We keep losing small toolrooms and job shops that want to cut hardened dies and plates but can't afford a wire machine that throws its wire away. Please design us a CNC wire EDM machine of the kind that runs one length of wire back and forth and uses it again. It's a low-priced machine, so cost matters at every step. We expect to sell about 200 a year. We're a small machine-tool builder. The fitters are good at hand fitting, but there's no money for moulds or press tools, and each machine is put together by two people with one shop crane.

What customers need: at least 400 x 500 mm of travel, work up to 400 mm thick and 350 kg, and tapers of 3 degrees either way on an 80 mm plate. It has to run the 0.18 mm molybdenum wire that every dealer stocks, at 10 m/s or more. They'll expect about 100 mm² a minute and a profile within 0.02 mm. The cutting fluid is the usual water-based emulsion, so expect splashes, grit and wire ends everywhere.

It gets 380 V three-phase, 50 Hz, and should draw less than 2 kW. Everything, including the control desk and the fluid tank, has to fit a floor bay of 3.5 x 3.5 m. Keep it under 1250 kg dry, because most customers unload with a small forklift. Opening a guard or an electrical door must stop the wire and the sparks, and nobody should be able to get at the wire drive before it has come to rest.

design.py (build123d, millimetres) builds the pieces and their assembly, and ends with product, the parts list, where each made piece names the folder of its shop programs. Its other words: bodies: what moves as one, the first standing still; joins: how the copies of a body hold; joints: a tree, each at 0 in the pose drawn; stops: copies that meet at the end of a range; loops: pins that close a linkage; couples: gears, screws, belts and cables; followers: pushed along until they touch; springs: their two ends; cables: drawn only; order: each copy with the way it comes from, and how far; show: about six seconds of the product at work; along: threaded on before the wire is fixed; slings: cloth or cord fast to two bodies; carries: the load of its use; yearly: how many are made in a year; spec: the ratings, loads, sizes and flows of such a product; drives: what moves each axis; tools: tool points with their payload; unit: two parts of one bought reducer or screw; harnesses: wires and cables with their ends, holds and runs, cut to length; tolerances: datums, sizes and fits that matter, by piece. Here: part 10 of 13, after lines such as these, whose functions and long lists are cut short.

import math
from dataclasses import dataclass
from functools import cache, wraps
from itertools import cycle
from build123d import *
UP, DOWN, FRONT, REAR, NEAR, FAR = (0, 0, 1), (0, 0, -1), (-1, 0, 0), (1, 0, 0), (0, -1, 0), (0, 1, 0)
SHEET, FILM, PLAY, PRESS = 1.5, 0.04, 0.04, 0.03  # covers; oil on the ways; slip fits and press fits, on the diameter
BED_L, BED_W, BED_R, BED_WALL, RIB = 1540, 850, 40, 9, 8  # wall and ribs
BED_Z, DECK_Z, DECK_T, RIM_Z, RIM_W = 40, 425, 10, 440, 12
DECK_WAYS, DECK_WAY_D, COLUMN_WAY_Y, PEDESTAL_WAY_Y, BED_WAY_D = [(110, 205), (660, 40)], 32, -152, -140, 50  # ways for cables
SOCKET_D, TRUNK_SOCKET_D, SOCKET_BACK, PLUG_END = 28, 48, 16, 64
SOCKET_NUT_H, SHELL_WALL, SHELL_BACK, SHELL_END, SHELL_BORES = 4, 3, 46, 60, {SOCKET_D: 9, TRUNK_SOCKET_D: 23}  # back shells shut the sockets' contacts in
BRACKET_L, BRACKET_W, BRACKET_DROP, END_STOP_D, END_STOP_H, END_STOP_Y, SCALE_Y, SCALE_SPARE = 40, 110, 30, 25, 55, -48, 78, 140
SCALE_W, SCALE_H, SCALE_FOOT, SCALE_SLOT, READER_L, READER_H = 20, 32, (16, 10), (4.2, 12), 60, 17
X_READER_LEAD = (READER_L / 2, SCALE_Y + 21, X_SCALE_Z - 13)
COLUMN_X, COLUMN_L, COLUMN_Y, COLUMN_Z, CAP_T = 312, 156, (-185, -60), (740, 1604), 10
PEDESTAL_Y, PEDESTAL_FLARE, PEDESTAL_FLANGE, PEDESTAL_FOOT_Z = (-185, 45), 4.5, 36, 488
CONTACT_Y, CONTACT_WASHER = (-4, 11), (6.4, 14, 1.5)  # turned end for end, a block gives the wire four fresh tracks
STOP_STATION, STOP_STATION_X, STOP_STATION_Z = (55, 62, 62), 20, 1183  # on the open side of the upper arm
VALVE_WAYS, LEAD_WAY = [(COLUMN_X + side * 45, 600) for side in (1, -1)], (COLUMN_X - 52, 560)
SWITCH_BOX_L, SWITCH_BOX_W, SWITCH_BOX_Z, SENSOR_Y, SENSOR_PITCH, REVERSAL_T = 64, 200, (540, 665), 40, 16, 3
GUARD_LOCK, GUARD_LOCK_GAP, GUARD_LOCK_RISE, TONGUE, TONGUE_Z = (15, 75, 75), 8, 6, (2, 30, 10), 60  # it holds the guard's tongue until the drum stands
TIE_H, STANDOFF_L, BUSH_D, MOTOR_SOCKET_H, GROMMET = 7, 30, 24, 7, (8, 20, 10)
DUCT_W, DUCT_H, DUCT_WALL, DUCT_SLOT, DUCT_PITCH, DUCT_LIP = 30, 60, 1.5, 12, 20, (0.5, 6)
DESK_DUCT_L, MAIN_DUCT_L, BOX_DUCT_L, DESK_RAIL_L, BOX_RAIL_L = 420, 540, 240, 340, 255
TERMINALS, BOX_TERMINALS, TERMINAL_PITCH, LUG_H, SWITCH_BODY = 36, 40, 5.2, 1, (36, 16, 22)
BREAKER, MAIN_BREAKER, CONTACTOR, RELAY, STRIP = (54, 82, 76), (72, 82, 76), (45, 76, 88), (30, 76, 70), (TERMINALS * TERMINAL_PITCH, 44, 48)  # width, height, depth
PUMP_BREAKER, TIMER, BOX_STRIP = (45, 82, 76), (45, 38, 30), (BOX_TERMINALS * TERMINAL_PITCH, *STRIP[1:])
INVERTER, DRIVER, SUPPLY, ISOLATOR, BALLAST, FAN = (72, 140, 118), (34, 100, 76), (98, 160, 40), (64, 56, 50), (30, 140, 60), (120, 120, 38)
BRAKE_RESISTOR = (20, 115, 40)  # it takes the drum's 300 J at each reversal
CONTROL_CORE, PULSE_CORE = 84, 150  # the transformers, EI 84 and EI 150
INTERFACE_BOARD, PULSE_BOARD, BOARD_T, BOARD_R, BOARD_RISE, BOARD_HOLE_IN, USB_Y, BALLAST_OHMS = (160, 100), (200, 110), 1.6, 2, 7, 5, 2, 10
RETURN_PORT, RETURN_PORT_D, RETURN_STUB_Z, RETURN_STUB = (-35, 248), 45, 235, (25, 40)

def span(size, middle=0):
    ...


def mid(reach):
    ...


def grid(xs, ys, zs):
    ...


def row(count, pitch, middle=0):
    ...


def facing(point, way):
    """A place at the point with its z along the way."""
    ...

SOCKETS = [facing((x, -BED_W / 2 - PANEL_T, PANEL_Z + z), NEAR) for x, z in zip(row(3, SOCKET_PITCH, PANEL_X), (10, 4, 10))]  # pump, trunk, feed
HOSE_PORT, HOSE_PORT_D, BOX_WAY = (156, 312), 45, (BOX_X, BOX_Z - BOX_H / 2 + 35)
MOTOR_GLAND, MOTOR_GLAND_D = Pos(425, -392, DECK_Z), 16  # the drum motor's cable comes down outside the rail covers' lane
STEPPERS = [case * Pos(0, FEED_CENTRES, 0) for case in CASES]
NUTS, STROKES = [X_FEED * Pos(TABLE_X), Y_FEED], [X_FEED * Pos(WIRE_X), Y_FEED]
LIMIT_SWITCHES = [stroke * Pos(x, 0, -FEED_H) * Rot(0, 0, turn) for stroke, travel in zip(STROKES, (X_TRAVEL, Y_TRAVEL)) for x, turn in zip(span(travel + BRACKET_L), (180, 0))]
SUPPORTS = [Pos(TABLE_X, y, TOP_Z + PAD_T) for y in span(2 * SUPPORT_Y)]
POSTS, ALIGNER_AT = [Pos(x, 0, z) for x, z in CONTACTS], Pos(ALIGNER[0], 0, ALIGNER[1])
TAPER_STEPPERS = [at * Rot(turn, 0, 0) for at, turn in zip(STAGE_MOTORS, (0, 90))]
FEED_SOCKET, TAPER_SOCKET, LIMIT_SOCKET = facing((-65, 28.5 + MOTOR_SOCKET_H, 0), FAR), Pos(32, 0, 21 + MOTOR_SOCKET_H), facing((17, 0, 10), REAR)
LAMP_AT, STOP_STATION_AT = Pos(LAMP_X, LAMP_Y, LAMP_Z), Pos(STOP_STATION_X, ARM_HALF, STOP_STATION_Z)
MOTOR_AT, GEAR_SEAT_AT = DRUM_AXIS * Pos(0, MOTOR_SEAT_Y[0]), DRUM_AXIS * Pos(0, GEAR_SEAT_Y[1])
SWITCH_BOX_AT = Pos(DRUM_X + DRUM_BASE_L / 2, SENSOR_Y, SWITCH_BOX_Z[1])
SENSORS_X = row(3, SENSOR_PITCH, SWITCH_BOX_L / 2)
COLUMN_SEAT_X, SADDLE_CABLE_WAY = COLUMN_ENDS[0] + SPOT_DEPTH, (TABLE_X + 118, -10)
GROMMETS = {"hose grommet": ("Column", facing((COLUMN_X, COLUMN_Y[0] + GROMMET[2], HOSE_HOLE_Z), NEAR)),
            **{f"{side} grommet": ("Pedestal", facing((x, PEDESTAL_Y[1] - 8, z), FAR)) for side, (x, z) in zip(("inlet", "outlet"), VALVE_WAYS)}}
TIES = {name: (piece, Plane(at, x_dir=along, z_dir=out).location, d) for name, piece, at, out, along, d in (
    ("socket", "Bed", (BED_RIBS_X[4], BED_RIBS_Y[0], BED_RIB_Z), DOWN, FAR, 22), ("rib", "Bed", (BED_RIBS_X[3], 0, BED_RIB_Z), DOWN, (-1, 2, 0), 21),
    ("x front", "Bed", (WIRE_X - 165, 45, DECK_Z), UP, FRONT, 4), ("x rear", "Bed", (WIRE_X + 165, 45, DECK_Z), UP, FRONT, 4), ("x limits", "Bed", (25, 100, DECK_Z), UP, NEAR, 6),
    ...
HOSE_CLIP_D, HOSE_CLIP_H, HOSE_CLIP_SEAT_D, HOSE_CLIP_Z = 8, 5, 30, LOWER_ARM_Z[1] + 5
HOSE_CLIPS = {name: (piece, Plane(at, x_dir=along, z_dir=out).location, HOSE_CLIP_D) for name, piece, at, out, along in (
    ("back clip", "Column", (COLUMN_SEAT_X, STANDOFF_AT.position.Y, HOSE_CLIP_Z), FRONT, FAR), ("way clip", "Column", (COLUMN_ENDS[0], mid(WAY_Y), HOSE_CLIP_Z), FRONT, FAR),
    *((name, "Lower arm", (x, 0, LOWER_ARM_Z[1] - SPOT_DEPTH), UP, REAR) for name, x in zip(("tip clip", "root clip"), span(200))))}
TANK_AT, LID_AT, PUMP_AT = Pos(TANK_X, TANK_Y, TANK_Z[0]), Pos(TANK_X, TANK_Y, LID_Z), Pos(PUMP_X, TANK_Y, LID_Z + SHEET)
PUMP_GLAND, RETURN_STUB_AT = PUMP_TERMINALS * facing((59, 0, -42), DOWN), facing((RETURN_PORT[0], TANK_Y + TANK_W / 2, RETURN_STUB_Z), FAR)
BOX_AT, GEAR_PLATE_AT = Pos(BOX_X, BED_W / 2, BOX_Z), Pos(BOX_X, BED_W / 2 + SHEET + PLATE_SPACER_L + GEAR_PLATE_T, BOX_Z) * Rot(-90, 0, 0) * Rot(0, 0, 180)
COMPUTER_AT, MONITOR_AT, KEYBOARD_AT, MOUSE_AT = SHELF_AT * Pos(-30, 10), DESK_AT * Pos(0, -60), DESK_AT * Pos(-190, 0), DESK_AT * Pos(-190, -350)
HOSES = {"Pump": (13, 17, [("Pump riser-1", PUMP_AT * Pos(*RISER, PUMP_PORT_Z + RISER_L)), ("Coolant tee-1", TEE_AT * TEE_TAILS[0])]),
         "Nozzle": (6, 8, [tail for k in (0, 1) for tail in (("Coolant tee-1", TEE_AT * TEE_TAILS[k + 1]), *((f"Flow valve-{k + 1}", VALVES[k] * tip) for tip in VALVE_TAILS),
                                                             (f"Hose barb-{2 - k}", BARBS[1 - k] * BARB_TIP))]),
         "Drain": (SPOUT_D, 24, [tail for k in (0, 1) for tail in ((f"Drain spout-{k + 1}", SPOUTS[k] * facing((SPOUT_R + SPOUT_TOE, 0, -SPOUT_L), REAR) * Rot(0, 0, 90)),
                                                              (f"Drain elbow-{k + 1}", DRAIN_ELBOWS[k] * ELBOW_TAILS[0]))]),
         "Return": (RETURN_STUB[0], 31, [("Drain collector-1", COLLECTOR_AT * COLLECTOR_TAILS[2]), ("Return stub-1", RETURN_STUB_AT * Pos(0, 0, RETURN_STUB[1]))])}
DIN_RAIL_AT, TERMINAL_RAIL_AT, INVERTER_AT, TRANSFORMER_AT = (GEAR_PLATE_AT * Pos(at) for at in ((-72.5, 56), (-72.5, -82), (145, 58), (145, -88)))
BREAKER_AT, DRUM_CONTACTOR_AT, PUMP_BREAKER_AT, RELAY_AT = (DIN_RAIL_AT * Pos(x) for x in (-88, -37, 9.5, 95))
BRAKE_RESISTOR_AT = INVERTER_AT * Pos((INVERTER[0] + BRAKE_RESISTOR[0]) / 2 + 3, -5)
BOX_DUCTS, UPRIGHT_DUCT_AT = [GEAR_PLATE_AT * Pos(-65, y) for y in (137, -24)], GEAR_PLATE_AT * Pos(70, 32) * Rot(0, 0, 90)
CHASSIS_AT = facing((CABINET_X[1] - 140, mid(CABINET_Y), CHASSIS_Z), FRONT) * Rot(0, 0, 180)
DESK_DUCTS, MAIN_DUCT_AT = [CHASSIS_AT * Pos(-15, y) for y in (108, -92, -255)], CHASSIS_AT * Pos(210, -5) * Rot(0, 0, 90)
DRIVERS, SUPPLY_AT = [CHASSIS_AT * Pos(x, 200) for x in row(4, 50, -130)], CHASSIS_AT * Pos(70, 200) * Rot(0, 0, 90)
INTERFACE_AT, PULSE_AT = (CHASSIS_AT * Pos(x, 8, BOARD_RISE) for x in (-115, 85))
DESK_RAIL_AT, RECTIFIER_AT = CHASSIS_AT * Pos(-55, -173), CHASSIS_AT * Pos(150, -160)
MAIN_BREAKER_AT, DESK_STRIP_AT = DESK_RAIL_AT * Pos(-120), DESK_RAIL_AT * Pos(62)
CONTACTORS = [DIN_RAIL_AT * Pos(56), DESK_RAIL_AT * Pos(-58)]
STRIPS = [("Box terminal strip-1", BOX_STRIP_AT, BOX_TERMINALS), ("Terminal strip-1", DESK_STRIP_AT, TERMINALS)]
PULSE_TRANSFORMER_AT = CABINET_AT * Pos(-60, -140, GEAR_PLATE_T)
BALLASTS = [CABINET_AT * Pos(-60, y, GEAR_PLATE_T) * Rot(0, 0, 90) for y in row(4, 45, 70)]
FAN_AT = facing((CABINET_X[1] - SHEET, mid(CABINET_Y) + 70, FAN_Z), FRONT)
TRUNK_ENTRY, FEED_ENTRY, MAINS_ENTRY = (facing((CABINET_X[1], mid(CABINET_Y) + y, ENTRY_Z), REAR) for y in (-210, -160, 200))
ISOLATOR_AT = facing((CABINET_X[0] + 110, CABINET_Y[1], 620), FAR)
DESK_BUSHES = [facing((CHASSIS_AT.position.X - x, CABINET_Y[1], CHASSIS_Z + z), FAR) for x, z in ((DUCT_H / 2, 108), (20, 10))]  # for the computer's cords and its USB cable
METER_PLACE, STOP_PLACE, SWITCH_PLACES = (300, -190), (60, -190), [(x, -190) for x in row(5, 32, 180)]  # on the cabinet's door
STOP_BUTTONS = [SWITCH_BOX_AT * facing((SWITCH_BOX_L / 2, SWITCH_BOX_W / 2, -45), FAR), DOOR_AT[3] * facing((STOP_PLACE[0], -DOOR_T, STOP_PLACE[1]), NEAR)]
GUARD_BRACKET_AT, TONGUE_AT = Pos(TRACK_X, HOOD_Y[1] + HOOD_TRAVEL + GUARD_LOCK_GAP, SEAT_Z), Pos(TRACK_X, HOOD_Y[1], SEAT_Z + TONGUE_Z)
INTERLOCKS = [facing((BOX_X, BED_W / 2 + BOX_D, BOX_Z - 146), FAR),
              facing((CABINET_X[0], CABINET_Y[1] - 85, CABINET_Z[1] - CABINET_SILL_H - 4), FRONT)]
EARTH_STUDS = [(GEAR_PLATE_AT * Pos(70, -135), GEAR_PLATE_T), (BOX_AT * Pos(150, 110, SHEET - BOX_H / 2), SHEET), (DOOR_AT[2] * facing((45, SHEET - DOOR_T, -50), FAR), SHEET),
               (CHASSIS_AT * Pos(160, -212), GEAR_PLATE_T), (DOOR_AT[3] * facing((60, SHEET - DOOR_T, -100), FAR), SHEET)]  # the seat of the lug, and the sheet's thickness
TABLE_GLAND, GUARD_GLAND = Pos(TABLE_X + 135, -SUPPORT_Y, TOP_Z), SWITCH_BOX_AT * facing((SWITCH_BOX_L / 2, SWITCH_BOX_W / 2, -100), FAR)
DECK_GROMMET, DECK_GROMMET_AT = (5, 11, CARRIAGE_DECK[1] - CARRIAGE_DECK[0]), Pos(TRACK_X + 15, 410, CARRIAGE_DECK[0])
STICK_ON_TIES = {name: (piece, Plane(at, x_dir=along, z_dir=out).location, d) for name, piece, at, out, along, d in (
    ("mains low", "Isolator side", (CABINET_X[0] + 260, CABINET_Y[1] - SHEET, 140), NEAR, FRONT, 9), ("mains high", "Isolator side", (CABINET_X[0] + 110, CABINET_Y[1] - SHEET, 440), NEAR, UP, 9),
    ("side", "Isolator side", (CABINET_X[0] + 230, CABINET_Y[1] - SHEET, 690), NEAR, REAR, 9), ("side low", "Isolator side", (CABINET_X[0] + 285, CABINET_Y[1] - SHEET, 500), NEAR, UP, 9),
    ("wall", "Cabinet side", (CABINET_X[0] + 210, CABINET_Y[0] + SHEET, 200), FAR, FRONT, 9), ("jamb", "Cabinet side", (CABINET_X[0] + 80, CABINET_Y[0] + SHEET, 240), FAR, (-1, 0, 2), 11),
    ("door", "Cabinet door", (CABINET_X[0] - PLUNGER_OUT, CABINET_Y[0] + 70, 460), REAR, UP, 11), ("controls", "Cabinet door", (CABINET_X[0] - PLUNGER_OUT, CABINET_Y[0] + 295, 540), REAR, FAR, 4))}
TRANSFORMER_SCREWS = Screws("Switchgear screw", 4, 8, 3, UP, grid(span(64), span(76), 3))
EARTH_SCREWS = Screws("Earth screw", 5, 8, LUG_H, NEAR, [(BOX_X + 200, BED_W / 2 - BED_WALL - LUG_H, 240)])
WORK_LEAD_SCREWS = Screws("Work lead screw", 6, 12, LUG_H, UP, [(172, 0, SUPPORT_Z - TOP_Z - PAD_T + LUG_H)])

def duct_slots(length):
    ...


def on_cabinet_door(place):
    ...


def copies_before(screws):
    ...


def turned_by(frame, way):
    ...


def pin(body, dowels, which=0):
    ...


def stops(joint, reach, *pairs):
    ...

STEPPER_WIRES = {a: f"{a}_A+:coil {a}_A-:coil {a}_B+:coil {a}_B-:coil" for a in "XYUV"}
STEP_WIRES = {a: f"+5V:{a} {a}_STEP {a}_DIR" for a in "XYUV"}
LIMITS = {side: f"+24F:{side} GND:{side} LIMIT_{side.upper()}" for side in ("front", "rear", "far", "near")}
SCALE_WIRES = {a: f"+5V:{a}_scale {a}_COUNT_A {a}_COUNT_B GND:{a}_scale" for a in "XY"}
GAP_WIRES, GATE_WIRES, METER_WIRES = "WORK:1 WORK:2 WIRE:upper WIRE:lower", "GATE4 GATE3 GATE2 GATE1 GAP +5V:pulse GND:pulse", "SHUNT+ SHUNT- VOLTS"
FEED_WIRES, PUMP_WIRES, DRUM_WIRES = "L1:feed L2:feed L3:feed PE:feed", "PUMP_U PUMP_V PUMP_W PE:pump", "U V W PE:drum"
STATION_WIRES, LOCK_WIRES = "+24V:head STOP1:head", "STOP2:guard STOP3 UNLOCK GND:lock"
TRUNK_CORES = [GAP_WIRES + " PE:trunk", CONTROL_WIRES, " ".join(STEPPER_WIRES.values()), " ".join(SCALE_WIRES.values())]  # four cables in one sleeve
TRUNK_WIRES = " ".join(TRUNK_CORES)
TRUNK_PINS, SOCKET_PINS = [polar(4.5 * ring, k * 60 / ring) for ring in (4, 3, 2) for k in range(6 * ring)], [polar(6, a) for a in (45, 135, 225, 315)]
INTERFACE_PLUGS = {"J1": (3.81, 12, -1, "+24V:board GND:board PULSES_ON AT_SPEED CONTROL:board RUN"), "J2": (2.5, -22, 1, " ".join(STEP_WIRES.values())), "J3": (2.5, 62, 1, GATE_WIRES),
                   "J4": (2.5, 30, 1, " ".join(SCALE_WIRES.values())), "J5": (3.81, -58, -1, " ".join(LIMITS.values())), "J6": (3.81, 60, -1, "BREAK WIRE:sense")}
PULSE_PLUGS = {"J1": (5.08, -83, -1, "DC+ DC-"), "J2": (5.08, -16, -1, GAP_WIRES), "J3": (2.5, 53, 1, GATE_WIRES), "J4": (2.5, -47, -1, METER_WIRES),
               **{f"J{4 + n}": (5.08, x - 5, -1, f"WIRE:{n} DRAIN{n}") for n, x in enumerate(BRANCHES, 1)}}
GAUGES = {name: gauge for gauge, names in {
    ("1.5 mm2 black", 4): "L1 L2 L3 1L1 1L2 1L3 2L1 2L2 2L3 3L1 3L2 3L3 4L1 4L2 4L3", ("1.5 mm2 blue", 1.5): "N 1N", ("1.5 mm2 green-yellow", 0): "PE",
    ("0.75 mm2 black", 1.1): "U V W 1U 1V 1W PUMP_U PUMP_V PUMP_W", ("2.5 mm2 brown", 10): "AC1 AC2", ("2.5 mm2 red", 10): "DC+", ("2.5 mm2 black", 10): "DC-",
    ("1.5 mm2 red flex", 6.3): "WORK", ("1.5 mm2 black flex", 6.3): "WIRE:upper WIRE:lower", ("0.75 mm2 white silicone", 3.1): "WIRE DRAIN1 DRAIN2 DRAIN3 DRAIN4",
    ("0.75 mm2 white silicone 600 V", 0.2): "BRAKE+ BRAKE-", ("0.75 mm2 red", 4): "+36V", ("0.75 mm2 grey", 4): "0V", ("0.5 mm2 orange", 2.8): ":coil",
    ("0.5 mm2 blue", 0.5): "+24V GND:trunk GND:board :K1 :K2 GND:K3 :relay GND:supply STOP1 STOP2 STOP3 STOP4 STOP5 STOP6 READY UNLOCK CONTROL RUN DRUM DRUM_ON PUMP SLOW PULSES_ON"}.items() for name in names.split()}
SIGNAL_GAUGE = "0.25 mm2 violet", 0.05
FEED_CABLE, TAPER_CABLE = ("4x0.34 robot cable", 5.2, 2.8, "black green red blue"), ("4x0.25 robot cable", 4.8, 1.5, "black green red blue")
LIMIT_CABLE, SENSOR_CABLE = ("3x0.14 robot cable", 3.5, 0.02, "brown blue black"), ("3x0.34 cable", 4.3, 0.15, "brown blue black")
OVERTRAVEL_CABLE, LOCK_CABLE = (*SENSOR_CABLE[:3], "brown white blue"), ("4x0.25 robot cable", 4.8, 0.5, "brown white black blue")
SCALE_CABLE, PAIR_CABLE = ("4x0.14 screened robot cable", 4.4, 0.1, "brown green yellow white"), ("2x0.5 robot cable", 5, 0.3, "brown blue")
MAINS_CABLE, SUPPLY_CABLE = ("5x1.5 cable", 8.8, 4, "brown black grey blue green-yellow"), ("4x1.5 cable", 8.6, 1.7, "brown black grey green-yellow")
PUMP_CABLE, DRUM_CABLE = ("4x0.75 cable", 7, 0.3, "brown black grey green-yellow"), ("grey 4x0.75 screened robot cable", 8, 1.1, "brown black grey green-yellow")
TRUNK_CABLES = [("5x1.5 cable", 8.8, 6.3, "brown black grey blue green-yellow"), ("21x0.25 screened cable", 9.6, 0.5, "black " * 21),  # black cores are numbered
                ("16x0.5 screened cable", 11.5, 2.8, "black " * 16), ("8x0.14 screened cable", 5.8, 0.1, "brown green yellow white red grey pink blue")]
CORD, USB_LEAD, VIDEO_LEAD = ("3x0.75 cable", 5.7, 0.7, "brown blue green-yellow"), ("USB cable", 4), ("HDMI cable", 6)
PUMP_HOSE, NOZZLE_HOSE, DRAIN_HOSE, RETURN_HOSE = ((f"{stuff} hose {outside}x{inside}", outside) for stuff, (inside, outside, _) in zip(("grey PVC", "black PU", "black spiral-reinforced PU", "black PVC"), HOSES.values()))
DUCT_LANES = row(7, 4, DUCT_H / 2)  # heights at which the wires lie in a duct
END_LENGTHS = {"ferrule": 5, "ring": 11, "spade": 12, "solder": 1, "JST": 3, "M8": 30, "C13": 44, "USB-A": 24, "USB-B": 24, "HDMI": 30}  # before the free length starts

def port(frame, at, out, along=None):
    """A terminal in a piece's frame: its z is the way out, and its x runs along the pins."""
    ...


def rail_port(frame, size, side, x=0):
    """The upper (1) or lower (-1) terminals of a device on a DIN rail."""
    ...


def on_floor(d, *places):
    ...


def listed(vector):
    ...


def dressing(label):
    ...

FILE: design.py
class Harness:
    def __init__(self, name, after=None):
        self.entry = {"name": name, **({"after": after} if after else {}), "ends": {}, "holds": {}, "runs": [], "wires": [], "cables": []}
        self.places, self.pins, self.jackets, self.later = {}, {}, [], {}

    def wires(self, label, names, cable=None):
        for n, name in enumerate(names.split(), 1):
            if name != "-":
                for each in name.split(","):
                    self.pins.setdefault(each, []).append((label, str(n)))
        if cable:
            self.jackets.append((cable, label, [name for name in names.split() if name != "-"]))

    def end(self, label, copy, at, names="", by="ferrule", cable=None, **words):
        out = Vector(turned_by(at, UP))
        self.entry["ends"][label] = {**({"on": copy} if copy else {}), "by": by, "at": listed(at.position), "out": listed(out), "row": listed(turned_by(at, REAR)), **self.later, **words}
        self.places[label] = at.position + out * END_LENGTHS.get(by.split()[0], 0), out
        self.wires(label, names, cable)

    def strip(self, label, k, side, first, names):
        """Neighbouring terminals of a strip, on which those of one net are bridged."""
        copy, frame, count = STRIPS[k - 1]
        middle = row(count, TERMINAL_PITCH)[first - 1] + (len(names.split()) - 1) * TERMINAL_PITCH / 2
        self.end(label, copy, rail_port(frame, STRIP, side, middle), names, pitch=TERMINAL_PITCH)

    def device(self, label, copy, frame, size, upper, lower):
        for side, word, names in ((1, "upper", upper), (-1, "lower", lower)):
            self.end(f"{label} {word}", copy, rail_port(frame, size, side), names, pitch=size[0] / len(names.split()))

    def earth(self, label, k, out, names):
        self.end(label, f"Earth stud-{k + 1}", port(Pos(), EARTH_STUDS[k][0].position, out, turned_by(EARTH_STUDS[k][0], UP)), names, "ring M5")

    def socket(self, label, copy, frame, pins, names, shell, **words):
        """Its contacts are soldered once the cables are threaded; then the back shell is screwed over them."""
        self.hold(f"{label} shell", (frame * Pos(0, 0, -mid((SHELL_BACK, SHELL_END)))).position, turned_by(frame, DOWN), by=shell, after=shell)
        back = port(frame, (0, 0, -SOCKET_BACK), DOWN)
        self.end(label, copy, back, names, "solder", fitted_in_place=True, pins={str(n): listed((back * Pos(at)).position) for n, at in enumerate(pins[:len(names.split())], 1)}, **words)

    def board(self, name, frame, size, plugs):
        for ref, (pitch, x, side, names) in plugs.items():
            label, out, middle = f"{name} {ref}", Vector(turned_by(frame, (0, side, 0))), x - side * pitch * (len(names.split()) - 1) / 2
            self.entry["ends"][label] = {"board": f"{name} board-1", "ref": ref, "fitted_in_place": True, "keyed": "a label with the socket's number"}
            self.places[label] = (frame * Pos(middle, side * size[1] / 2, BOARD_T + pitch)).position + out * (3 if pitch == 2.5 else 10), out
            self.wires(label, names)

    def hold(self, label, at, along, **words):
        self.places[label] = Vector(at), Vector(along).normalized()
        self.entry["holds"][label] = {**self.later, **words, "at": listed(at), "along": listed(self.places[label][1])}

    def gland(self, label, copy, frame):
        self.hold(label, (frame * Pos(0, 0, 10)).position, turned_by(frame, UP), by=copy)

    def tie(self, label):
        if label in GROMMETS:
            at = GROMMETS[label][1] * Pos(0, 0, GROMMET[2] / 2)
            self.hold(label, at.position, turned_by(at, UP), by=f"Grommet-{list(GROMMETS).index(label) + 1}")
        if label in HOSE_CLIPS:
            at = HOSE_CLIPS[label][1] * Pos(0, 0, HOSE_CLIP_H)
            self.hold(label, at.position, turned_by(at, REAR), by=f"Hose clip-{list(HOSE_CLIPS).index(label) + 1}")
        for mount, ties in (("Tie mount", TIES), ("Stick-on mount", STICK_ON_TIES)):
            if label in ties:
                _, at, d = ties[label]
                self.hold(label, (at * Pos(0, 0, TIE_H + d / 2)).position, turned_by(at, REAR), tie=f"{mount}-{list(ties).index(label) + 1}")

    def bare(self, label, at, along, names):
        """Where a cable's jacket ends, and its cores go on singly."""
        self.places[label] = Vector(at), Vector(along)
        self.entry["ends"][label] = {"by": "strip", "at": listed(at), "along": listed(along)}
        self.wires(label, names)

    def cut_length(self, start, points, end, dressed):
        """Of a smooth curve through the points, or of straight legs if it is dressed."""
        way = [self.places[start][0], *map(Vector, points), self.places[end][0]]
        leaving = lambda label, toward: self.places[label][1] * (1 if "along" not in {**self.entry["ends"], **self.entry["holds"]}[label] else math.copysign(1, self.places[label][1].dot(toward)))
        length = (Wire.make_polygon(way, close=False) if dressed else Edge.make_spline(way, [leaving(start, way[1] - way[0]), -leaving(end, way[-2] - way[-1])], scale=False)).length
        length -= 2 * len(points) * bool(dressed)  # its corners are rounded
        return math.ceil(length) if length < 300 else 5 * round(length / 5)

    def run(self, *stops, **words):
        """Ends, holds and tie mounts in turn; between them the points where the fitter leads it, and a length if it needs slack."""
        for label in stops:
            if isinstance(label, str) and label not in self.places:
                self.tie(label)
        via, points, length = [stops[0]], [], 0
        for stop in stops[1:]:
            if isinstance(stop, str):
                via += [length or self.cut_length(via[-1], points, stop, {"dressed", "in"} & set(words)), *points, stop]
                points, length = [], 0
            elif isinstance(stop, int):
                length = stop
            elif listed(stop) not in points:
                points.append(listed(stop))
        self.entry["runs"].append({"via": via, **words})

    def hose(self, start, end, kind):
        self.entry["cables"].append({"kind": kind[0], "d": kind[1], "from": start, "to": end})

    def finished(self):
        net = lambda name: name.partition(":")[0]
        for (kind, d, amps, colours), label, names in self.jackets:
            pins = [(self.pins[name].pop([end for end, _ in self.pins[name]].index(label)), min(self.pins[name], key=lambda pin: self.entry["ends"][pin[0]].get("by") != "strip")) for name in names]
            self.entry["cables"].append({"kind": kind, "d": d, "from": pins[0][0][0], "to": pins[0][1][0],
                                         "cores": [[net(name), a, b, colour, amps * (net(name) != "PE")] for name, ((_, a), (_, b)), colour in zip(names, pins, colours.split())]})
        for name, pins in self.pins.items():
            gauge = next((GAUGES[key] for key in (name, ":" + name.partition(":")[2], net(name)) if key in GAUGES), SIGNAL_GAUGE)
            self.entry["wires"] += [[net(name), ".".join(a), ".".join(b), *gauge] for a, b in zip(pins, pins[1:])]
        return {word: value for word, value in self.entry.items() if value}


class Panel(Harness):
    """A plate with slotted ducts, in which the wires lie loose from terminal to terminal."""

    def __init__(self, name, after, sleeved=()):
        super().__init__(name, after)
        self.ducted, self.terminals, self.sleeved = {}, {}, set(sleeved)

    def end(self, label, copy, at, names="", by="ferrule", cable=None, **words):
        super().end(label, copy, at, names, by, cable, **words)
        if by == "ferrule":
            self.terminals[label] = {str(n): (at * Pos(x)).position for n, x in enumerate(row(len(names.split()), words["pitch"]), 1)}

    def duct(self, copy, frame, length, tee, *branches):
        """tee: where it joins the upright duct. A branch is an end or hold, or a tuple of points that lead to one."""
        for *points, label in ((branch,) if isinstance(branch, str) else branch for branch in branches):
            self.ducted[label] = copy, frame, length, tee, points

    def gate(self, label):
        """Where the wires of an end enter the ducts."""
        loom, runs = {label}, [{stop for stop in run["via"] if isinstance(stop, str)} for run in self.entry["runs"]]
        while not loom & set(self.ducted):
            loom = loom.union(*(stops for stops in runs if stops & loom))
        return (loom & set(self.ducted)).pop()

    def way_in(self, label, lane):
        """From an end through the nearest slot, or the duct's open end, to the duct's middle; lane is the height there."""
        _, frame, length, _, points = self.ducted[label]
        goal, side, height = (frame.inverse() * Pos(points[0] if points else self.places[label][0])).position
        x, height = min(duct_slots(length), key=lambda slot: abs(slot - goal)), min(max(height, DUCT_LANES[0]), DUCT_LANES[-1])
        inside = [] if abs(side) < DUCT_WALL else [(x, math.copysign(DUCT_W / 2 + 2, side), height), (x, 0, lane)]
        return [*reversed(points), *((frame * Pos(at)).position for at in inside)]

    def kept(self, way):
        """In the duct that takes most of the way, or else dressed by hand."""
        spots = Wire.make_polygon(way, close=False).positions(row(20, 0.05, 0.5))
        for copy, (frame, length) in {copy: (frame, length) for copy, frame, length, _, _ in self.ducted.values()}.items():
            if sum(abs(x) < length / 2 and abs(y) < DUCT_W / 2 for x, y, _ in map(Plane(frame).to_local_coords, spots)) > 0.6 * len(spots):
                return {"in": copy}
        return {"dressed": True}

    def part(self, pins):
        """Those terminals of a device whose wires go the same way, as an end of their own."""
        label, numbers = pins[0].split(".")[0], sorted({pin.split(".")[1] for pin in pins}, key=int)
        places, name = [self.terminals[label][n] for n in numbers], f"{label} {numbers[0]}"
        middle = (places[0] + places[-1]) / 2
        self.entry["ends"][name] = {**self.entry["ends"][label], "at": listed(middle), "pins": dict(zip(numbers, map(listed, places)))}
        self.places[name], self.ducted[name] = (middle + self.places[label][1] * END_LENGTHS["ferrule"], self.places[label][1]), self.ducted[label]
        return {f"{label}.{n}": f"{name}.{n}" for n in numbers}

    def finished(self):
        entry, end_of, rows = super().finished(), lambda pin: pin.split(".")[0], set(self.terminals) & set(self.ducted)
        goals = {pin: (end_of(pin), self.gate(end_of(other))) for _, a, b, *_ in entry["wires"] for pin, other in ((a, b), (b, a)) if end_of(pin) in rows}
        parted = {old: new for goal in dict.fromkeys(goals.values()) for old, new in self.part([pin for pin in goals if goals[pin] == goal]).items()}
        for wire in entry["wires"]:
            wire[1:3] = (parted.get(pin, pin) for pin in wire[1:3])
        pairs = sorted({tuple(sorted(self.gate(end_of(pin)) for pin in wire[1:3])) for wire in entry["wires"]})
        for (a, b), lane in zip(((a, b) for a, b in pairs if a != b), cycle(DUCT_LANES)):
            tees = [(frame * Pos(tee, 0, lane)).position for _, frame, _, tee, _ in (self.ducted[a], self.ducted[b]) if tee and self.ducted[a][0] != self.ducted[b][0]]
            points = [*self.way_in(a, lane), *tees, *reversed(self.way_in(b, lane))]
            self.run(a, *points, b, **self.kept([self.places[a][0], *points, self.places[b][0]]), **({"cover": "sleeve"} if {a, b} & self.sleeved else {}))
        return {**entry, "runs": self.entry["runs"], "ends": {label: end for label, end in entry["ends"].items() if label not in rows}}


INTERLOCK_TABS, BUTTON_TERMINALS = facing((0, 0, -SHEET - SWITCH_BODY[2]), DOWN), facing((0, 0, -40), DOWN)
ISOLATOR_PORTS = [port(ISOLATOR_AT, (0, side * ISOLATOR[1] / 2, -25), (0, side, 0)) for side in (1, -1)]  # below, above


def mains_cable():
    """The installer connects its free end."""
    h, names, entry = Harness("Mains"), "0L1 0L2 0L3 0N PE", MAINS_ENTRY.position
    h.end("supply", None, facing((entry.X + 330, entry.Y + 200, MAINS_CABLE[1] / 2), NEAR), names, "open")
    h.end("isolator", "Isolator-1", ISOLATOR_PORTS[0], names, cable=MAINS_CABLE, pitch=12)
    h.gland("gland", "Gland-3", MAINS_ENTRY)
    h.run("supply", *on_floor(MAINS_CABLE[1], (entry.X + 230, entry.Y + 40)), "gland", "mains low", "mains high", "isolator")
    return h.finished()


def desk_harness():
    """The cabinet's wiring, with the door's controls, the computer's cords, and the trunk and the feed cable to the machine."""
    h, plate = Panel("Desk", "Interlock nut-2", sleeved=["fan"]), lambda x, y, z=DUCT_H / 2: (CHASSIS_AT * Pos(x, y, z)).position
    h.end("isolator", "Isolator-1", ISOLATOR_PORTS[1], "1L1 1L2 1L3 1N PE", pitch=12)
    h.device("breaker", "Main breaker-1", MAIN_BREAKER_AT, MAIN_BREAKER, "1L1 1L2 1L3 1N", "L1 L2 L3 N")
    h.device("K3", "Contactor-2", CONTACTORS[1], CONTACTOR, "CONTROL:K3 L1:K3 L2:K3 L3:K3 STOP6", "GND:K3 2L1 2L2 2L3 CONTROL:hold")
    for label, first, upper, lower in (
            ("phases", 1, "L1:K3 - L2:K3 - L3:K3 L3:computer L3:monitor", "L1 L1:feed L2 L2:feed L3 L3:feed L3:fan"),
            ("earths", 10, "N:supply N:computer N:monitor PE PE:supply PE:computer PE:monitor", "N N:fan - PE:feed PE:cabinet PE:door PE:trunk"),
            ("24 V", 20, "+24V:board GND:board - CONTROL:board CONTROL:K3", "+24V:trunk GND:trunk GND:K3 CONTROL:reset CONTROL:hold"),
            ("36 V", 28, " ".join(f"{net}:{a}" for net in ("+36V", "0V") for a in STEP_WIRES), "- - - +36V 0V")):
        h.strip(f"{label} upper", 2, 1, first, upper)
        h.strip(f"{label} lower", 2, -1, first, lower)
    h.end("supply", "Power supply-1", port(SUPPLY_AT, (0, -SUPPLY[1] / 2, DUCT_H / 2), NEAR), "2L3 N:supply PE:supply 0V +36V", pitch=9.5)
    for k, a in enumerate(STEP_WIRES):
        h.end(f"{a} driver", f"Stepper driver-{k + 1}", port(DRIVERS[k], (0, -DRIVER[1] / 2, 36), NEAR, UP), f"{STEP_WIRES[a]} +36V:{a} 0V:{a} {STEPPER_WIRES[a]}", pitch=5)
    h.board("Interface", INTERFACE_AT, INTERFACE_BOARD, INTERFACE_PLUGS)
    h.board("Pulse", PULSE_AT, PULSE_BOARD, PULSE_PLUGS)
    h.end("rectifier", "Rectifier-1", RECTIFIER_AT * Pos(0, 0, 22), "AC1 DC+ DC- AC2", "spade 6.3",
          pins={str(n): listed((RECTIFIER_AT * Pos(at)).position) for n, at in enumerate(grid(span(17), span(17), 22), 1)})
    h.end("transformer", "Pulse transformer-1", port(PULSE_TRANSFORMER_AT, (PULSE_CORE / 2, 0, 120), REAR), "2L1 2L2 AC1 AC2", pitch=10)
    for n, at in enumerate(BALLASTS, 1):
        h.end(f"ballast {n}", f"Ballast resistor-{n}", port(at, (0, -BALLAST[1] / 2, 45), NEAR), f"WIRE:{n} DRAIN{n}", "spade 6.3", pitch=12)
    h.end("fan", "Fan-1", port(FAN_AT, (-50, -38, FAN[2]), UP), "L3:fan N:fan", "solder", pitch=6)
    h.earth("cabinet", 3, DOWN, "PE:cabinet")
    h.end("interlock", "Interlock switch-2", INTERLOCKS[1] * INTERLOCK_TABS, "STOP4 STOP5", pitch=12)

    # To the machine, over the floor
    h.end("trunk", "Trunk socket-1", SOCKETS[1] * Pos(0, 0, PLUG_END), TRUNK_WIRES, "M40 55", drawn="Trunk plug-1", mm2=1.5, fitted_in_place=True)
    h.end("feed", "Socket-2", SOCKETS[2] * Pos(0, 0, PLUG_END), FEED_WIRES, "M23 4", SUPPLY_CABLE, drawn="Plug-2", fitted_in_place=True)
    h.gland("trunk gland", "Trunk gland-1", TRUNK_ENTRY)
    h.gland("feed gland", "Gland-2", FEED_ENTRY)
    h.run("trunk", *on_floor(24, (463, -724), (538, -914), (640, -1120), (1000, -1200), (1280, -700), (1420, 300), (1640, 850)), "trunk gland", cover="sleeve")
    h.run("feed", *on_floor(9, (540, -690), (590, -880), (680, -1070), (830, -1150), (1020, -1100), (1240, -695), (1390, 300), (1590, 850)), "feed gland")
    h.hold("root", plate(210, -320), UP)
    h.jackets += [(cable, "trunk", names.split()) for cable, names in zip(TRUNK_CABLES, TRUNK_CORES)]
    h.bare("cores", plate(210, -275), UP, f"{FEED_WIRES} {TRUNK_WIRES}")
    h.run("trunk gland", "root", cover="ties")
    h.run("feed gland", "root")

    # The computer's and the monitor's cords
    cords = {unit: f"L3:{unit} N:{unit} PE:{unit}" for unit in ("computer", "monitor")}
    h.end("computer", "Computer-1", port(COMPUTER_AT, (200, -40, 320), REAR), cords["computer"], "C13", CORD, after="Computer-1")
    h.end("monitor", "Monitor-1", port(MONITOR_AT, (12, 110, 130), REAR), cords["monitor"], "C13", CORD, after="Monitor-1")
    h.bare("cords", DESK_BUSHES[0].position - Vector(0, 20), NEAR, " ".join(cords.values()))
    h.hold("bush", DESK_BUSHES[0].position + Vector(0, 15), FAR)
    h.run("cords", "bush", (1380, 1580, 560), (1440, 1605, 510), "computer")
    h.run("bush", (1400, 1560, 600), (1475, 1510, 780), (1380, 1445, 880), "monitor")

    # Up the main duct and along the three that branch from it
    rail, tee = lambda side: [f"{label} {side}" for label in ("breaker", "K3", "phases", "earths", "24 V", "36 V")], (DESK_DUCT_L + DUCT_W) / 2
    h.run("root", "cores")
    h.duct("Main duct-1", MAIN_DUCT_AT, MAIN_DUCT_L, None, "cores", "supply")
    h.duct("Desk duct-1", DESK_DUCTS[0], DESK_DUCT_L, tee, "Pulse J3", *(f"Interface J{n}" for n in (2, 3, 4)), *(f"{a} driver" for a in STEP_WIRES), "cords")
    h.duct("Desk duct-2", DESK_DUCTS[1], DESK_DUCT_L, tee, *(f"Pulse J{n}" for n in (1, 2, 4, 5, 6, 7, 8)), *(f"Interface J{n}" for n in (1, 5, 6)), *rail("upper"),
           (plate(-245, -92), plate(-268, -92, 85), "side low"))
    h.duct("Desk duct-3", DESK_DUCTS[2], DESK_DUCT_L, tee, "cabinet", (plate(150, -205, 60), plate(150, -160, 60), "rectifier"), (plate(140, -295, 40), "transformer"), *rail("lower"),
           *((h.places[f"ballast {n}"][0] + Vector(60, 0), f"ballast {n}") for n in (1, 2, 3, 4)), (plate(-20, -290), "fan"))
    h.run("side low", "side", cover="ties")
    h.run("side", "isolator")
    h.run("side", "interlock")
    h.run("root", "wall", "jamb", cover="ties")

    # The door: stop button, and the selectors for reset (spring return), drum, pump, pulses and wire speed
    h.later = {"after": "@cabinet door"}
    h.run("jamb", 270, (960, 1010, 350), "door", cover="spiral")
    h.end("stop", "Stop button body-2", port(STOP_BUTTONS[1], (0, 11, -28), FAR), "STOP5 STOP6", pitch=8)
    selectors = {"reset": "STOP6 READY", "drum": "RUN DRUM READY CONTROL:reset", "pump": "RUN PUMP", "pulses": "RUN PULSES_ON", "speed": "RUN SLOW"}
    for n, (label, names) in enumerate(selectors.items()):
        h.end(label, f"Selector switch-{n + 1}", port(on_cabinet_door(SWITCH_PLACES[n]), (0, 8, -20), FAR), names, "solder", pitch=4)
    h.end("meter", "Gap meter-1", port(on_cabinet_door(METER_PLACE), (22, 19, -14), FAR), METER_WIRES, pitch=5)
    h.earth("door earth", 4, DOWN, "PE:door")
    loom, last = STICK_ON_TIES["controls"][1].position + Vector(TIE_H + 5, 0), "door"
    for label in selectors:
        h.hold(f"{label} fork", (loom.X, h.places[label][0].Y - 20, loom.Z), FAR)
        h.run(last, f"{label} fork", cover="ties")
        h.run(last := f"{label} fork", label, dressed=True)
    h.run(last, "controls", "meter", dressed=True)
    h.run("door", "stop", dressed=True)
    h.run("door", "door earth", dressed=True)
    return h.finished()


def link(name, after, kind, start, end, *stops):
    """A hose or a ready-made lead between two ends, each as (copy, place) or (copy, place, plug)."""
    h = Harness(name, after)
    for label, (copy, at, *plug) in (("start", start), ("end", end)):
        h.end(label, copy, at, by=plug[0] if plug else "fitting")
    h.run("start", *stops, "end")
    h.hose("start", "end", kind)
    return h.finished()


def computer_leads():
    rear = lambda y, z, plug="USB-A": ("Computer-1", port(COMPUTER_AT, (200, y, z), REAR), plug)
    usb = Harness("Interface lead", "Computer-1")
    usb.end("computer", *rear(-40, 220)[:2], by="USB-A")
    usb.entry["ends"]["board"] = {"board": "Interface board-1", "ref": "J7"}
    usb.run("board", 370, (1278, 1500, 460), (1340, 1545, 435), (1425, 1580, 390), "computer")
    usb.hose("computer", "board", USB_LEAD)
    return [usb.finished(),
            link("Monitor lead", "Monitor-1", VIDEO_LEAD, ("Monitor-1", port(MONITOR_AT, (12, 70, 130), REAR), "HDMI"), rear(0, 160, "HDMI"), (1380, 1400, 880), (1490, 1500, 740), (1480, 1640, 390)),
            link("Keyboard lead", "Keyboard-1", USB_LEAD, ("Keyboard-1", port(KEYBOARD_AT, (70, 170, 8), REAR), "lead"), rear(40, 250), (1280, 1590, 775), (1450, 1640, 777), (1495, 1670, 680), (1460, 1695, 440)),
            link("Mouse lead", "Mouse-1", USB_LEAD, ("Mouse-1", port(MOUSE_AT, (52.5, 0, 6), REAR), "lead"), rear(40, 220),
                 (1200, 1070, 773), (1330, 1300, 773), (1400, 1480, 773), (1480, 1560, 772), (1520, 1620, 640), (1480, 1680, 400))]


def hoses():
    """From the pump to the tee in the bed and through both valves to the nozzles; from the tray's spouts to the elbows in the deck, and from the collector back to the tank."""
    lower, upper, drains = HOSES["Nozzle"][2][4:], HOSES["Nozzle"][2][:4], HOSES["Drain"][2]
    return [link("Pump hose", "@coolant tank", PUMP_HOSE, *HOSES["Pump"][2],
                 (205, -680, 425), (180, -560, 380), (HOSE_PORT[0], -BED_W / 2, HOSE_PORT[1]), (150, -300, 240), (165, -150, 165), (200, -20, 200), (230, -50, 305)),
            link("Lower valve hose", "Flow valve-2", NOZZLE_HOSE, *lower[:2], (325, -205, 325), (326, -150, 385), (326, -150, 450), (350, -70, 585), "inlet grommet", (375, 85, 625), (380, 68, 672)),
            link("Lower nozzle hose", "Flow valve-2", NOZZLE_HOSE, *lower[2:], (246, 68, 672), (250, 85, 625), "outlet grommet", (290, -90, 615), (321, -152, 700), (321, -152, 780), (314, -140, 890),
                 "hose grommet", (276, -222, 914), "back clip", "way clip", (238, 5, 903), (283, 58, 905), (320, 28, 895), "arm top", "root clip", "tip clip"),
            link("Upper nozzle hose", "Flow valve-1", NOZZLE_HOSE, *upper[2:], (-273, -76, 1165), (-335, -102, 1164), (-375, -64, 1164)),
            # The tray's hoses hang in loops that follow the table's whole travel
            *(link(f"{name} tray hose", "@tray", DRAIN_HOSE, *drains[2 * k:2 * k + 2],
                   (-728, side * 700, 645), (-655, side * 825, 552), (-572, side * 705, 460)) for k, (name, side) in enumerate((("Near", -1), ("Far", 1)))),
            link("Return hose", "@coolant tank", RETURN_HOSE, *HOSES["Return"][2], (78, -190, 254), (118, -55, 253), (5, 55, 252), (-110, -60, 251), (-66, -240, 250), (RETURN_PORT[0], -BED_W / 2, RETURN_PORT[1]))]


def pump_cable():
    h = Harness("Pump", "@coolant tank")
    h.end("plug", "Socket-1", SOCKETS[0] * Pos(0, 0, PLUG_END), PUMP_WIRES, "M23 4", PUMP_CABLE, drawn="Plug-1", keyed="pins, where the feed's plug has sleeves")
    h.end("pump", "Pump-1", PUMP_AT * PUMP_GLAND, PUMP_WIRES, "lead")
    h.run("plug", *on_floor(PUMP_CABLE[1], (385, -680), (440, -810), (450, -930)), (420, -975, 95), (390, -925, 262), (345, -895, 292), (295, -862, 272), "pump")
    return h.finished()


def in_box(x, y, z=DUCT_H / 2):
    return (GEAR_PLATE_AT * Pos(x, y, z)).position


def box_entry(h, label, *groups):
    """From the way through the bed's wall to the lower side of the box's terminals; a group is (name, first terminal, wires)."""
    for name, first, names in groups:
        h.strip(name, 1, -1, first, names)
        start, end = h.places[label][0], h.places[name][0]
        h.run(label, (start.X, end.Y, start.Z), (end.X, end.Y, start.Z + 20), name, **dressing(name))


def switchgear_harness():
    """Breakers, the contactors of drum (K1) and pump (K2), reversing relay, inverter and 24 V supply."""
    h = Panel("Switchgear", "Electric box screw-1")
    strips = {"24 V": (1, "+24V +24V:K1 +24V:inverter - - GND:supply GND:K1 GND:K2 GND:relay GND:inverter"), "signals": (16, "STOP3 STOP4 - - DRUM_ON PUMP SET RESET SLOW AT_SPEED UNLOCK"),
              "earths": (27, "PE:supply PE:plate PE:box PE:inverter"), "phases": (32, "L1 L2 L3 PUMP_U PUMP_V PUMP_W U V W")}
    for label, (first, names) in strips.items():
        h.strip(label, 1, 1, first, names)
    h.device("breaker", "Circuit breaker-1", BREAKER_AT, BREAKER, "3L1 3L2 3L3", "L1 L2 L3")
    h.device("K1", "Drum contactor-1", DRUM_CONTACTOR_AT, CONTACTOR, "DRUM_ON +24V:K1 1U 1V 1W", "GND:K1 U V W")
    h.device("pump breaker", "Pump breaker-1", PUMP_BREAKER_AT, PUMP_BREAKER, "3L1 3L2 3L3", "4L1 4L2 4L3")
    h.device("K2", "Contactor-1", CONTACTORS[0], CONTACTOR, "PUMP 4L1 4L2 4L3", "GND:K2 PUMP_U PUMP_V PUMP_W")
    h.device("relay", "Reversing relay-1", RELAY_AT, RELAY, "DRUM_ON FORWARD REVERSE", "SET RESET GND:relay")
    for label, y, names, pitch in (("power", -35, "3L1 3L2 3L3 PE:inverter 1U 1V 1W", 7), ("control", 25, "FORWARD REVERSE SLOW AT_SPEED UNLOCK +24V:inverter GND:inverter", 5)):
        h.end(f"inverter {label}", "Inverter-1", port(INVERTER_AT, (-INVERTER[0] / 2, y, DUCT_H / 2), FRONT), names, pitch=pitch)
    h.end("supply", "Control transformer-1", port(TRANSFORMER_AT, (-CONTROL_CORE / 2, -8, 38), FRONT, UP), "3L1 3L2 PE:supply +24V GND:supply", pitch=8)
    h.end("interlock", "Interlock switch-1", INTERLOCKS[0] * INTERLOCK_TABS, "STOP3 STOP4", pitch=12)
    h.earth("plate", 0, UP, "PE:plate")
    h.earth("box", 1, NEAR, "PE:box")
    rail, tee = lambda side: [f"{label} {side}" for label in ("breaker", "K1", "pump breaker", "K2", "relay")], (BOX_DUCT_L + DUCT_W) / 2
    h.duct("Upright duct-1", UPRIGHT_DUCT_AT, BOX_DUCT_L, None, "inverter power", "inverter control", (in_box(70, -96, 38), "supply"), (in_box(70, -80), in_box(70, -105, 3), "plate"),
           (in_box(70, -146), in_box(70, -146, 90), in_box(0, -146, 90), "interlock"))
    h.duct("Box duct-1", BOX_DUCTS[0], BOX_DUCT_L, tee, *rail("upper"))
    h.duct("Box duct-2", BOX_DUCTS[1], BOX_DUCT_L, tee, *rail("lower"), *strips, (in_box(-195, -24), in_box(-200, -190), in_box(-150, -195, 50), "box"))
    return h.finished()


def brake_leads():
    h = Harness("Braking resistor", f"Switchgear screw-{copies_before(TRANSFORMER_SCREWS) + 1}")
    h.end("resistor", "Braking resistor-1", port(BRAKE_RESISTOR_AT, (0, -BRAKE_RESISTOR[1] / 2, 25), NEAR, UP), "BRAKE+ BRAKE-", "lead", pitch=10)
    h.end("inverter", "Inverter-1", port(INVERTER_AT, (15, -INVERTER[1] / 2, 25), NEAR, UP), "BRAKE+ BRAKE-", pitch=7)
    h.run("resistor", (INVERTER_AT * Pos(32, -INVERTER[1] / 2 - 30, 25)).position, "inverter")
    return h.finished()


def door_strap():
    h = Harness("Box door strap", "@box door")
    h.earth("box", 1, REAR, "PE")
    h.earth("door", 2, DOWN, "PE")
    h.run("box", 260, (295, 545, 115), (285, 575, 175), "door")
    return h.finished()


def power_harness():
    """Under the bed's deck, between the electric box, the feed and pump sockets and the drum motor."""
    h, (x, y, z) = Harness("Power", "Electric box screw-1"), EARTH_SCREWS.places[0]
    h.socket("feed socket", "Socket-2", SOCKETS[2], SOCKET_PINS, FEED_WIRES, "Back shell-2", cable=SUPPLY_CABLE)
    h.socket("pump socket", "Socket-1", SOCKETS[0], SOCKET_PINS, PUMP_WIRES, "Back shell-1", cable=PUMP_CABLE)
    h.end("motor", "Drum motor-1", port(MOTOR_AT, (-88, -153, 15), NEAR), DRUM_WIRES, "lead", DRUM_CABLE)
    h.end("bed", "Bed-1", port(Pos(), (x, y + LUG_H, z), UP, NEAR), "PE:bed", "ring M5")
    h.bare("cores", in_box(-10, -172, 5), FAR, f"{FEED_WIRES} {PUMP_WIRES} {DRUM_WIRES}")
    box_entry(h, "cores", ("earths", 28, "PE:bed PE:feed PE:pump PE:drum"), ("phases", 32, "L1:feed L2:feed L3:feed PUMP_U PUMP_V PUMP_W U V W"))
    h.run("feed socket", "feed socket shell", (540, -322, 190), (570, -312, 295), "feed", (490, -130, 322), "power", (415, 160, 318), "far", (270, 295, 265), (130, 335, 135), "cores", cover="ties")
    h.run("pump socket", "pump socket shell", (375, -220, 230), "power")
    h.run("far", (320, 330, 318), (x, y - 10, z + 50), "bed")
    h.gland("motor gland", "Gland-1", MOTOR_GLAND)
    h.run("motor", (525, -385, 868), (455, -450, 780), (425, -420, 600), "motor gland", (432, -372, 330), (445, -270, 285), (420, -110, 305), "power")
    return h.finished()

def axis_harness():
    """From the trunk socket to the steppers, limit switches, scales, work and contact blocks, in a loop over each slide; to the electric box, the drum's switches and the lamp.
    The upper nozzle's hose goes with it up the column."""
    h, (deck_x, deck_y), (saddle_x, saddle_y) = Harness("Axes", "Electric box screw-1"), DECK_WAYS[0], SADDLE_CABLE_WAY
    m8, prewired = lambda names: names.replace(" ", " - ", 1), "Small gland nut-1"  # the switch box is wired on the bench
    h.socket("trunk", "Trunk socket-1", SOCKETS[1], TRUNK_PINS, TRUNK_WIRES, "Trunk back shell-1")
    for k in (0, 1):
        h.end(f"{'XY'[k]} stepper", f"Feed stepper-{k + 1}", STEPPERS[k] * FEED_SOCKET, STEPPER_WIRES["XY"[k]], "JST XH 4", FEED_CABLE)
        h.end(f"{'UV'[k]} stepper", f"Taper stepper-{k + 1}", TAPER_STEPPERS[k] * TAPER_SOCKET, STEPPER_WIRES["UV"[k]], "JST XH 4", TAPER_CABLE)
    for k, (side, names) in enumerate(LIMITS.items()):
        h.end(f"{side} limit", f"Limit switch-{k + 1}", LIMIT_SWITCHES[k] * LIMIT_SOCKET, m8(names), "M8 4", LIMIT_CABLE)
    for at, lead, (a, names) in zip(NUTS, (X_READER_LEAD, (READER_L / 2, SCALE_Y, -20)), SCALE_WIRES.items()):
        h.end(f"{a} scale", f"{a} scale head-1", port(at, lead, REAR), names, "lead", SCALE_CABLE)
    for k, (label, out, names) in enumerate((("lower", REAR, "WIRE:lower"), ("upper", UP, "WIRE:upper,WIRE:sense"), ("break", UP, "BREAK"))):
        h.end(f"{label} contact", f"Contact block-{k + 1}", port(POSTS[k], (0, CONTACT_Y[1], 0), out, FAR), names, "ring M6")
    h.end("support", "Work support-1", port(SUPPORTS[0] * Pos(0, 0, -LUG_H), WORK_LEAD_SCREWS.places[0], NEAR, UP), "WORK:1,WORK:2", "ring M6", fitted_in_place=True)
    h.end("lamp", "Work lamp-1", port(LAMP_AT, (19, -11, 60), UP), "+24V:lamp GND:lamp", "screw", PAIR_CABLE, pitch=3)
    sensors = {"set": "+24V:set GND:set SET", "overtravel": "DRUM:over DRUM_ON GND:over", "reset": "+24V:reset GND:reset RESET"}
    for k, (label, names) in enumerate(sensors.items()):
        pins, cable = (names, OVERTRAVEL_CABLE) if label == "overtravel" else (m8(names), SENSOR_CABLE)  # pin 2 breaks when the sensor is covered, pin 4 makes
        h.end(label, f"Proximity sensor-{k + 1}", port(SWITCH_BOX_AT, (SENSORS_X[k], 0, -15), DOWN), pins, "M8 4", cable, keyed="numbered sleeves", after=prewired)
    h.end("stop", "Stop button body-1", STOP_BUTTONS[0] * BUTTON_TERMINALS, "STOP1 STOP2", pitch=8, after=prewired)
    h.end("guard lock", "Guard lock-1", port(GUARD_BRACKET_AT, (0, GUARD_LOCK[1], TONGUE_Z), FAR), LOCK_WIRES, "screw", LOCK_CABLE, pitch=3)
    h.end("head stop", "Stop station-1", port(STOP_STATION_AT, (STOP_STATION[0], STOP_STATION[1] / 2, 0), REAR), STATION_WIRES, "screw", PAIR_CABLE, pitch=3)
    for label, (copy, tip) in zip(("tee", "valve"), HOSES["Nozzle"][2]):
        h.end(label, copy, tip, by="fitting")
    h.hose("tee", "valve", NOZZLE_HOSE)

    # Bed and cross table
    h.gland("table gland", "Twin gland-1", TABLE_GLAND)
    h.run("trunk", "trunk shell", (436, -322, 185), (400, -312, 288), "socket", 315, (320, -135, 316), "rib", 575, (145, 180, 335), (deck_x + 2, deck_y + 5, 425), (70, 205, 474), (0, 197, 444), "deck", 250, "x loop", cover="ties")
    h.run("rib", 455, (140, 170, 335), (deck_x + 3, deck_y - 9, 425), (108, 166, 486), "X stepper")
    h.run("rib", 490, (132, 172, 335), (deck_x - 7, deck_y - 6, 425), (82, 178, 468), (32, 130, 440), "x limits", 155, (15, 20, 436), "rear limit")
    h.run("x limits", 250, (0, 48, 434), "x rear", 335, "x front", 225, (-650, 44, 434), (-672, 22, 436), "front limit")
    h.run("x loop", 460, (-492, 195, 439), (-555, 152, 479), (-492, 108, 519), "saddle", cover="braid")
    h.run("saddle", (-338, 107, 516), (-308, 104, 484), (-328, 100, 454), "X scale")
    h.run("saddle", "tunnel", 260, (-270, 66, 524), (-266, 22, 527), (saddle_x - 4, saddle_y - 2, 560), (-270, -40, 595), "trough", 185, "y motor", 155, (-255, -355, 610), "Y stepper")
    h.run("y motor", 245, (-285, -382, 574), (-360, -388, 576), "near limit")
    h.run("y motor", 300, (-280, -352, 574), (-302, -362, 574), (-330, -345, 574), "y near", 355, "y far", 255, (-338, 338, 576), (-360, 364, 578), "far limit")
    h.run("tunnel", 255, (-262, 68, 524), (-256, 18, 526), (saddle_x + 6, saddle_y, 560), (-259, 22, 588), "y loop", 500, (-262, 235, 577), (-278, 295, 633), (-295, 235, 688), "table")
    h.run("table", 250, (-297, -30, 688), (-300, -75, 648), "Y scale")
    h.run("table", "work", (-245, -340, 705), (-245, -369, 748), "table gland", (-245, -371, 812), (-238, -397, 850), (-220, -418, 888), (-208, -398, 917), "support")

    # Column and arms
    h.hold("riser", (COLUMN_X - 10, PEDESTAL_WAY_Y - 5, PEDESTAL_FOOT_Z), UP)
    h.run("socket", (345, -185, 322), (COLUMN_X - 8, PEDESTAL_WAY_Y, 410), "riser", cover="ties")
    h.run("tee", (298, -195, 330), (COLUMN_X - 12, PEDESTAL_WAY_Y - 12, 410), "riser")
    h.run("riser", (285, -90, 555), (LEAD_WAY[0], PEDESTAL_Y[1], LEAD_WAY[1]), (240, 62, 620), (240, 55, 780), (235, 30, 845), "arm root", "arm middle", "arm tip", "lower contact", cover="sleeve")
    h.run("riser", (COLUMN_X - 5, COLUMN_WAY_Y, 745), (295, -152, 930), (305, -152, 1370), (275, -152, 1436), (230, -152, 1440), (194, -160, 1400), "column", cover="ties")
    h.run("column", 420, (194, -165, 1180), (194, -108, 1123), (194, -52, 1180), "slide", cover="braid")
    h.run("slide", 280, (165, -54, 1332), (107, -58, 1336), (50, -56, 1282), "arm", cover="conduit 16")
    h.run("slide", (182, -66, 1310), (150, -82, 1316), (122, -83, 1285), "lamp")
    h.run("slide", (190, -28, 1322), (184, 30, 1322), (168, 62, 1260), (130, 66, 1192), "head stop")
    h.run("slide", (192, -25, 1308), (190, 5, 1292), "break contact")
    h.run("arm", (38, -38, 1272), (66, -5, 1286), "upper contact")
    h.run("arm", 150, (-58, -46, 1226), (-79, -28, 1232), (-62, -13, 1233), "U stepper")
    h.run("arm", 320, (-60, -42, 1220), (-130, 10, 1218), (-175, 85, 1208), "V stepper")
    h.run("arm", (-55, -64, 1205), (-125, -62, 1172), "valve")

    # Electric box and drum unit
    h.bare("cores", in_box(10, -172, 5), FAR, " ".join([*sensors.values(), "+24V:lamp GND:lamp", STATION_WIRES, LOCK_WIRES]))
    h.run("rib", (225, 110, 318), (265, 210, 320), "box", (130, 310, 240), (92, 365, 125), "cores", cover="ties")
    box_entry(h, "cores", ("24 V", 1, "+24V:trunk +24V:head +24V:set +24V:reset +24V:lamp GND:trunk GND:set GND:reset GND:over GND:lamp GND:lock"),
              ("signals", 12, "STOP1:head STOP1 STOP2 STOP2:guard STOP3 STOP4 DRUM DRUM:over DRUM_ON PUMP SET RESET SLOW AT_SPEED UNLOCK PE:trunk"))
    h.hold("switches", (SWITCH_BOX_AT.position.X - 5, SENSOR_Y, SWITCH_BOX_Z[0] + 30), REAR)
    h.gland("guard gland", "Small gland-1", GUARD_GLAND)
    h.run("rib", (300, -65, 305), (450, -30, 300), "drum way", (*DECK_WAYS[1], DECK_Z), (680, SENSOR_Y, 545), "switches", cover="ties")
    for label in sensors:
        h.run("switches", label)
    h.run("switches", (778, 58, 590), "stop")
    h.hold("deck grommet", (DECK_GROMMET_AT * Pos(0, 0, DECK_GROMMET[2] / 2)).position, UP, by="Deck grommet-1")
    h.run("switches", (772, 56, 568), "guard gland", (775, 300, 570), (768, 392, 635), "deck grommet", (760, 385, 800), "guard lock")
    return h.finished()
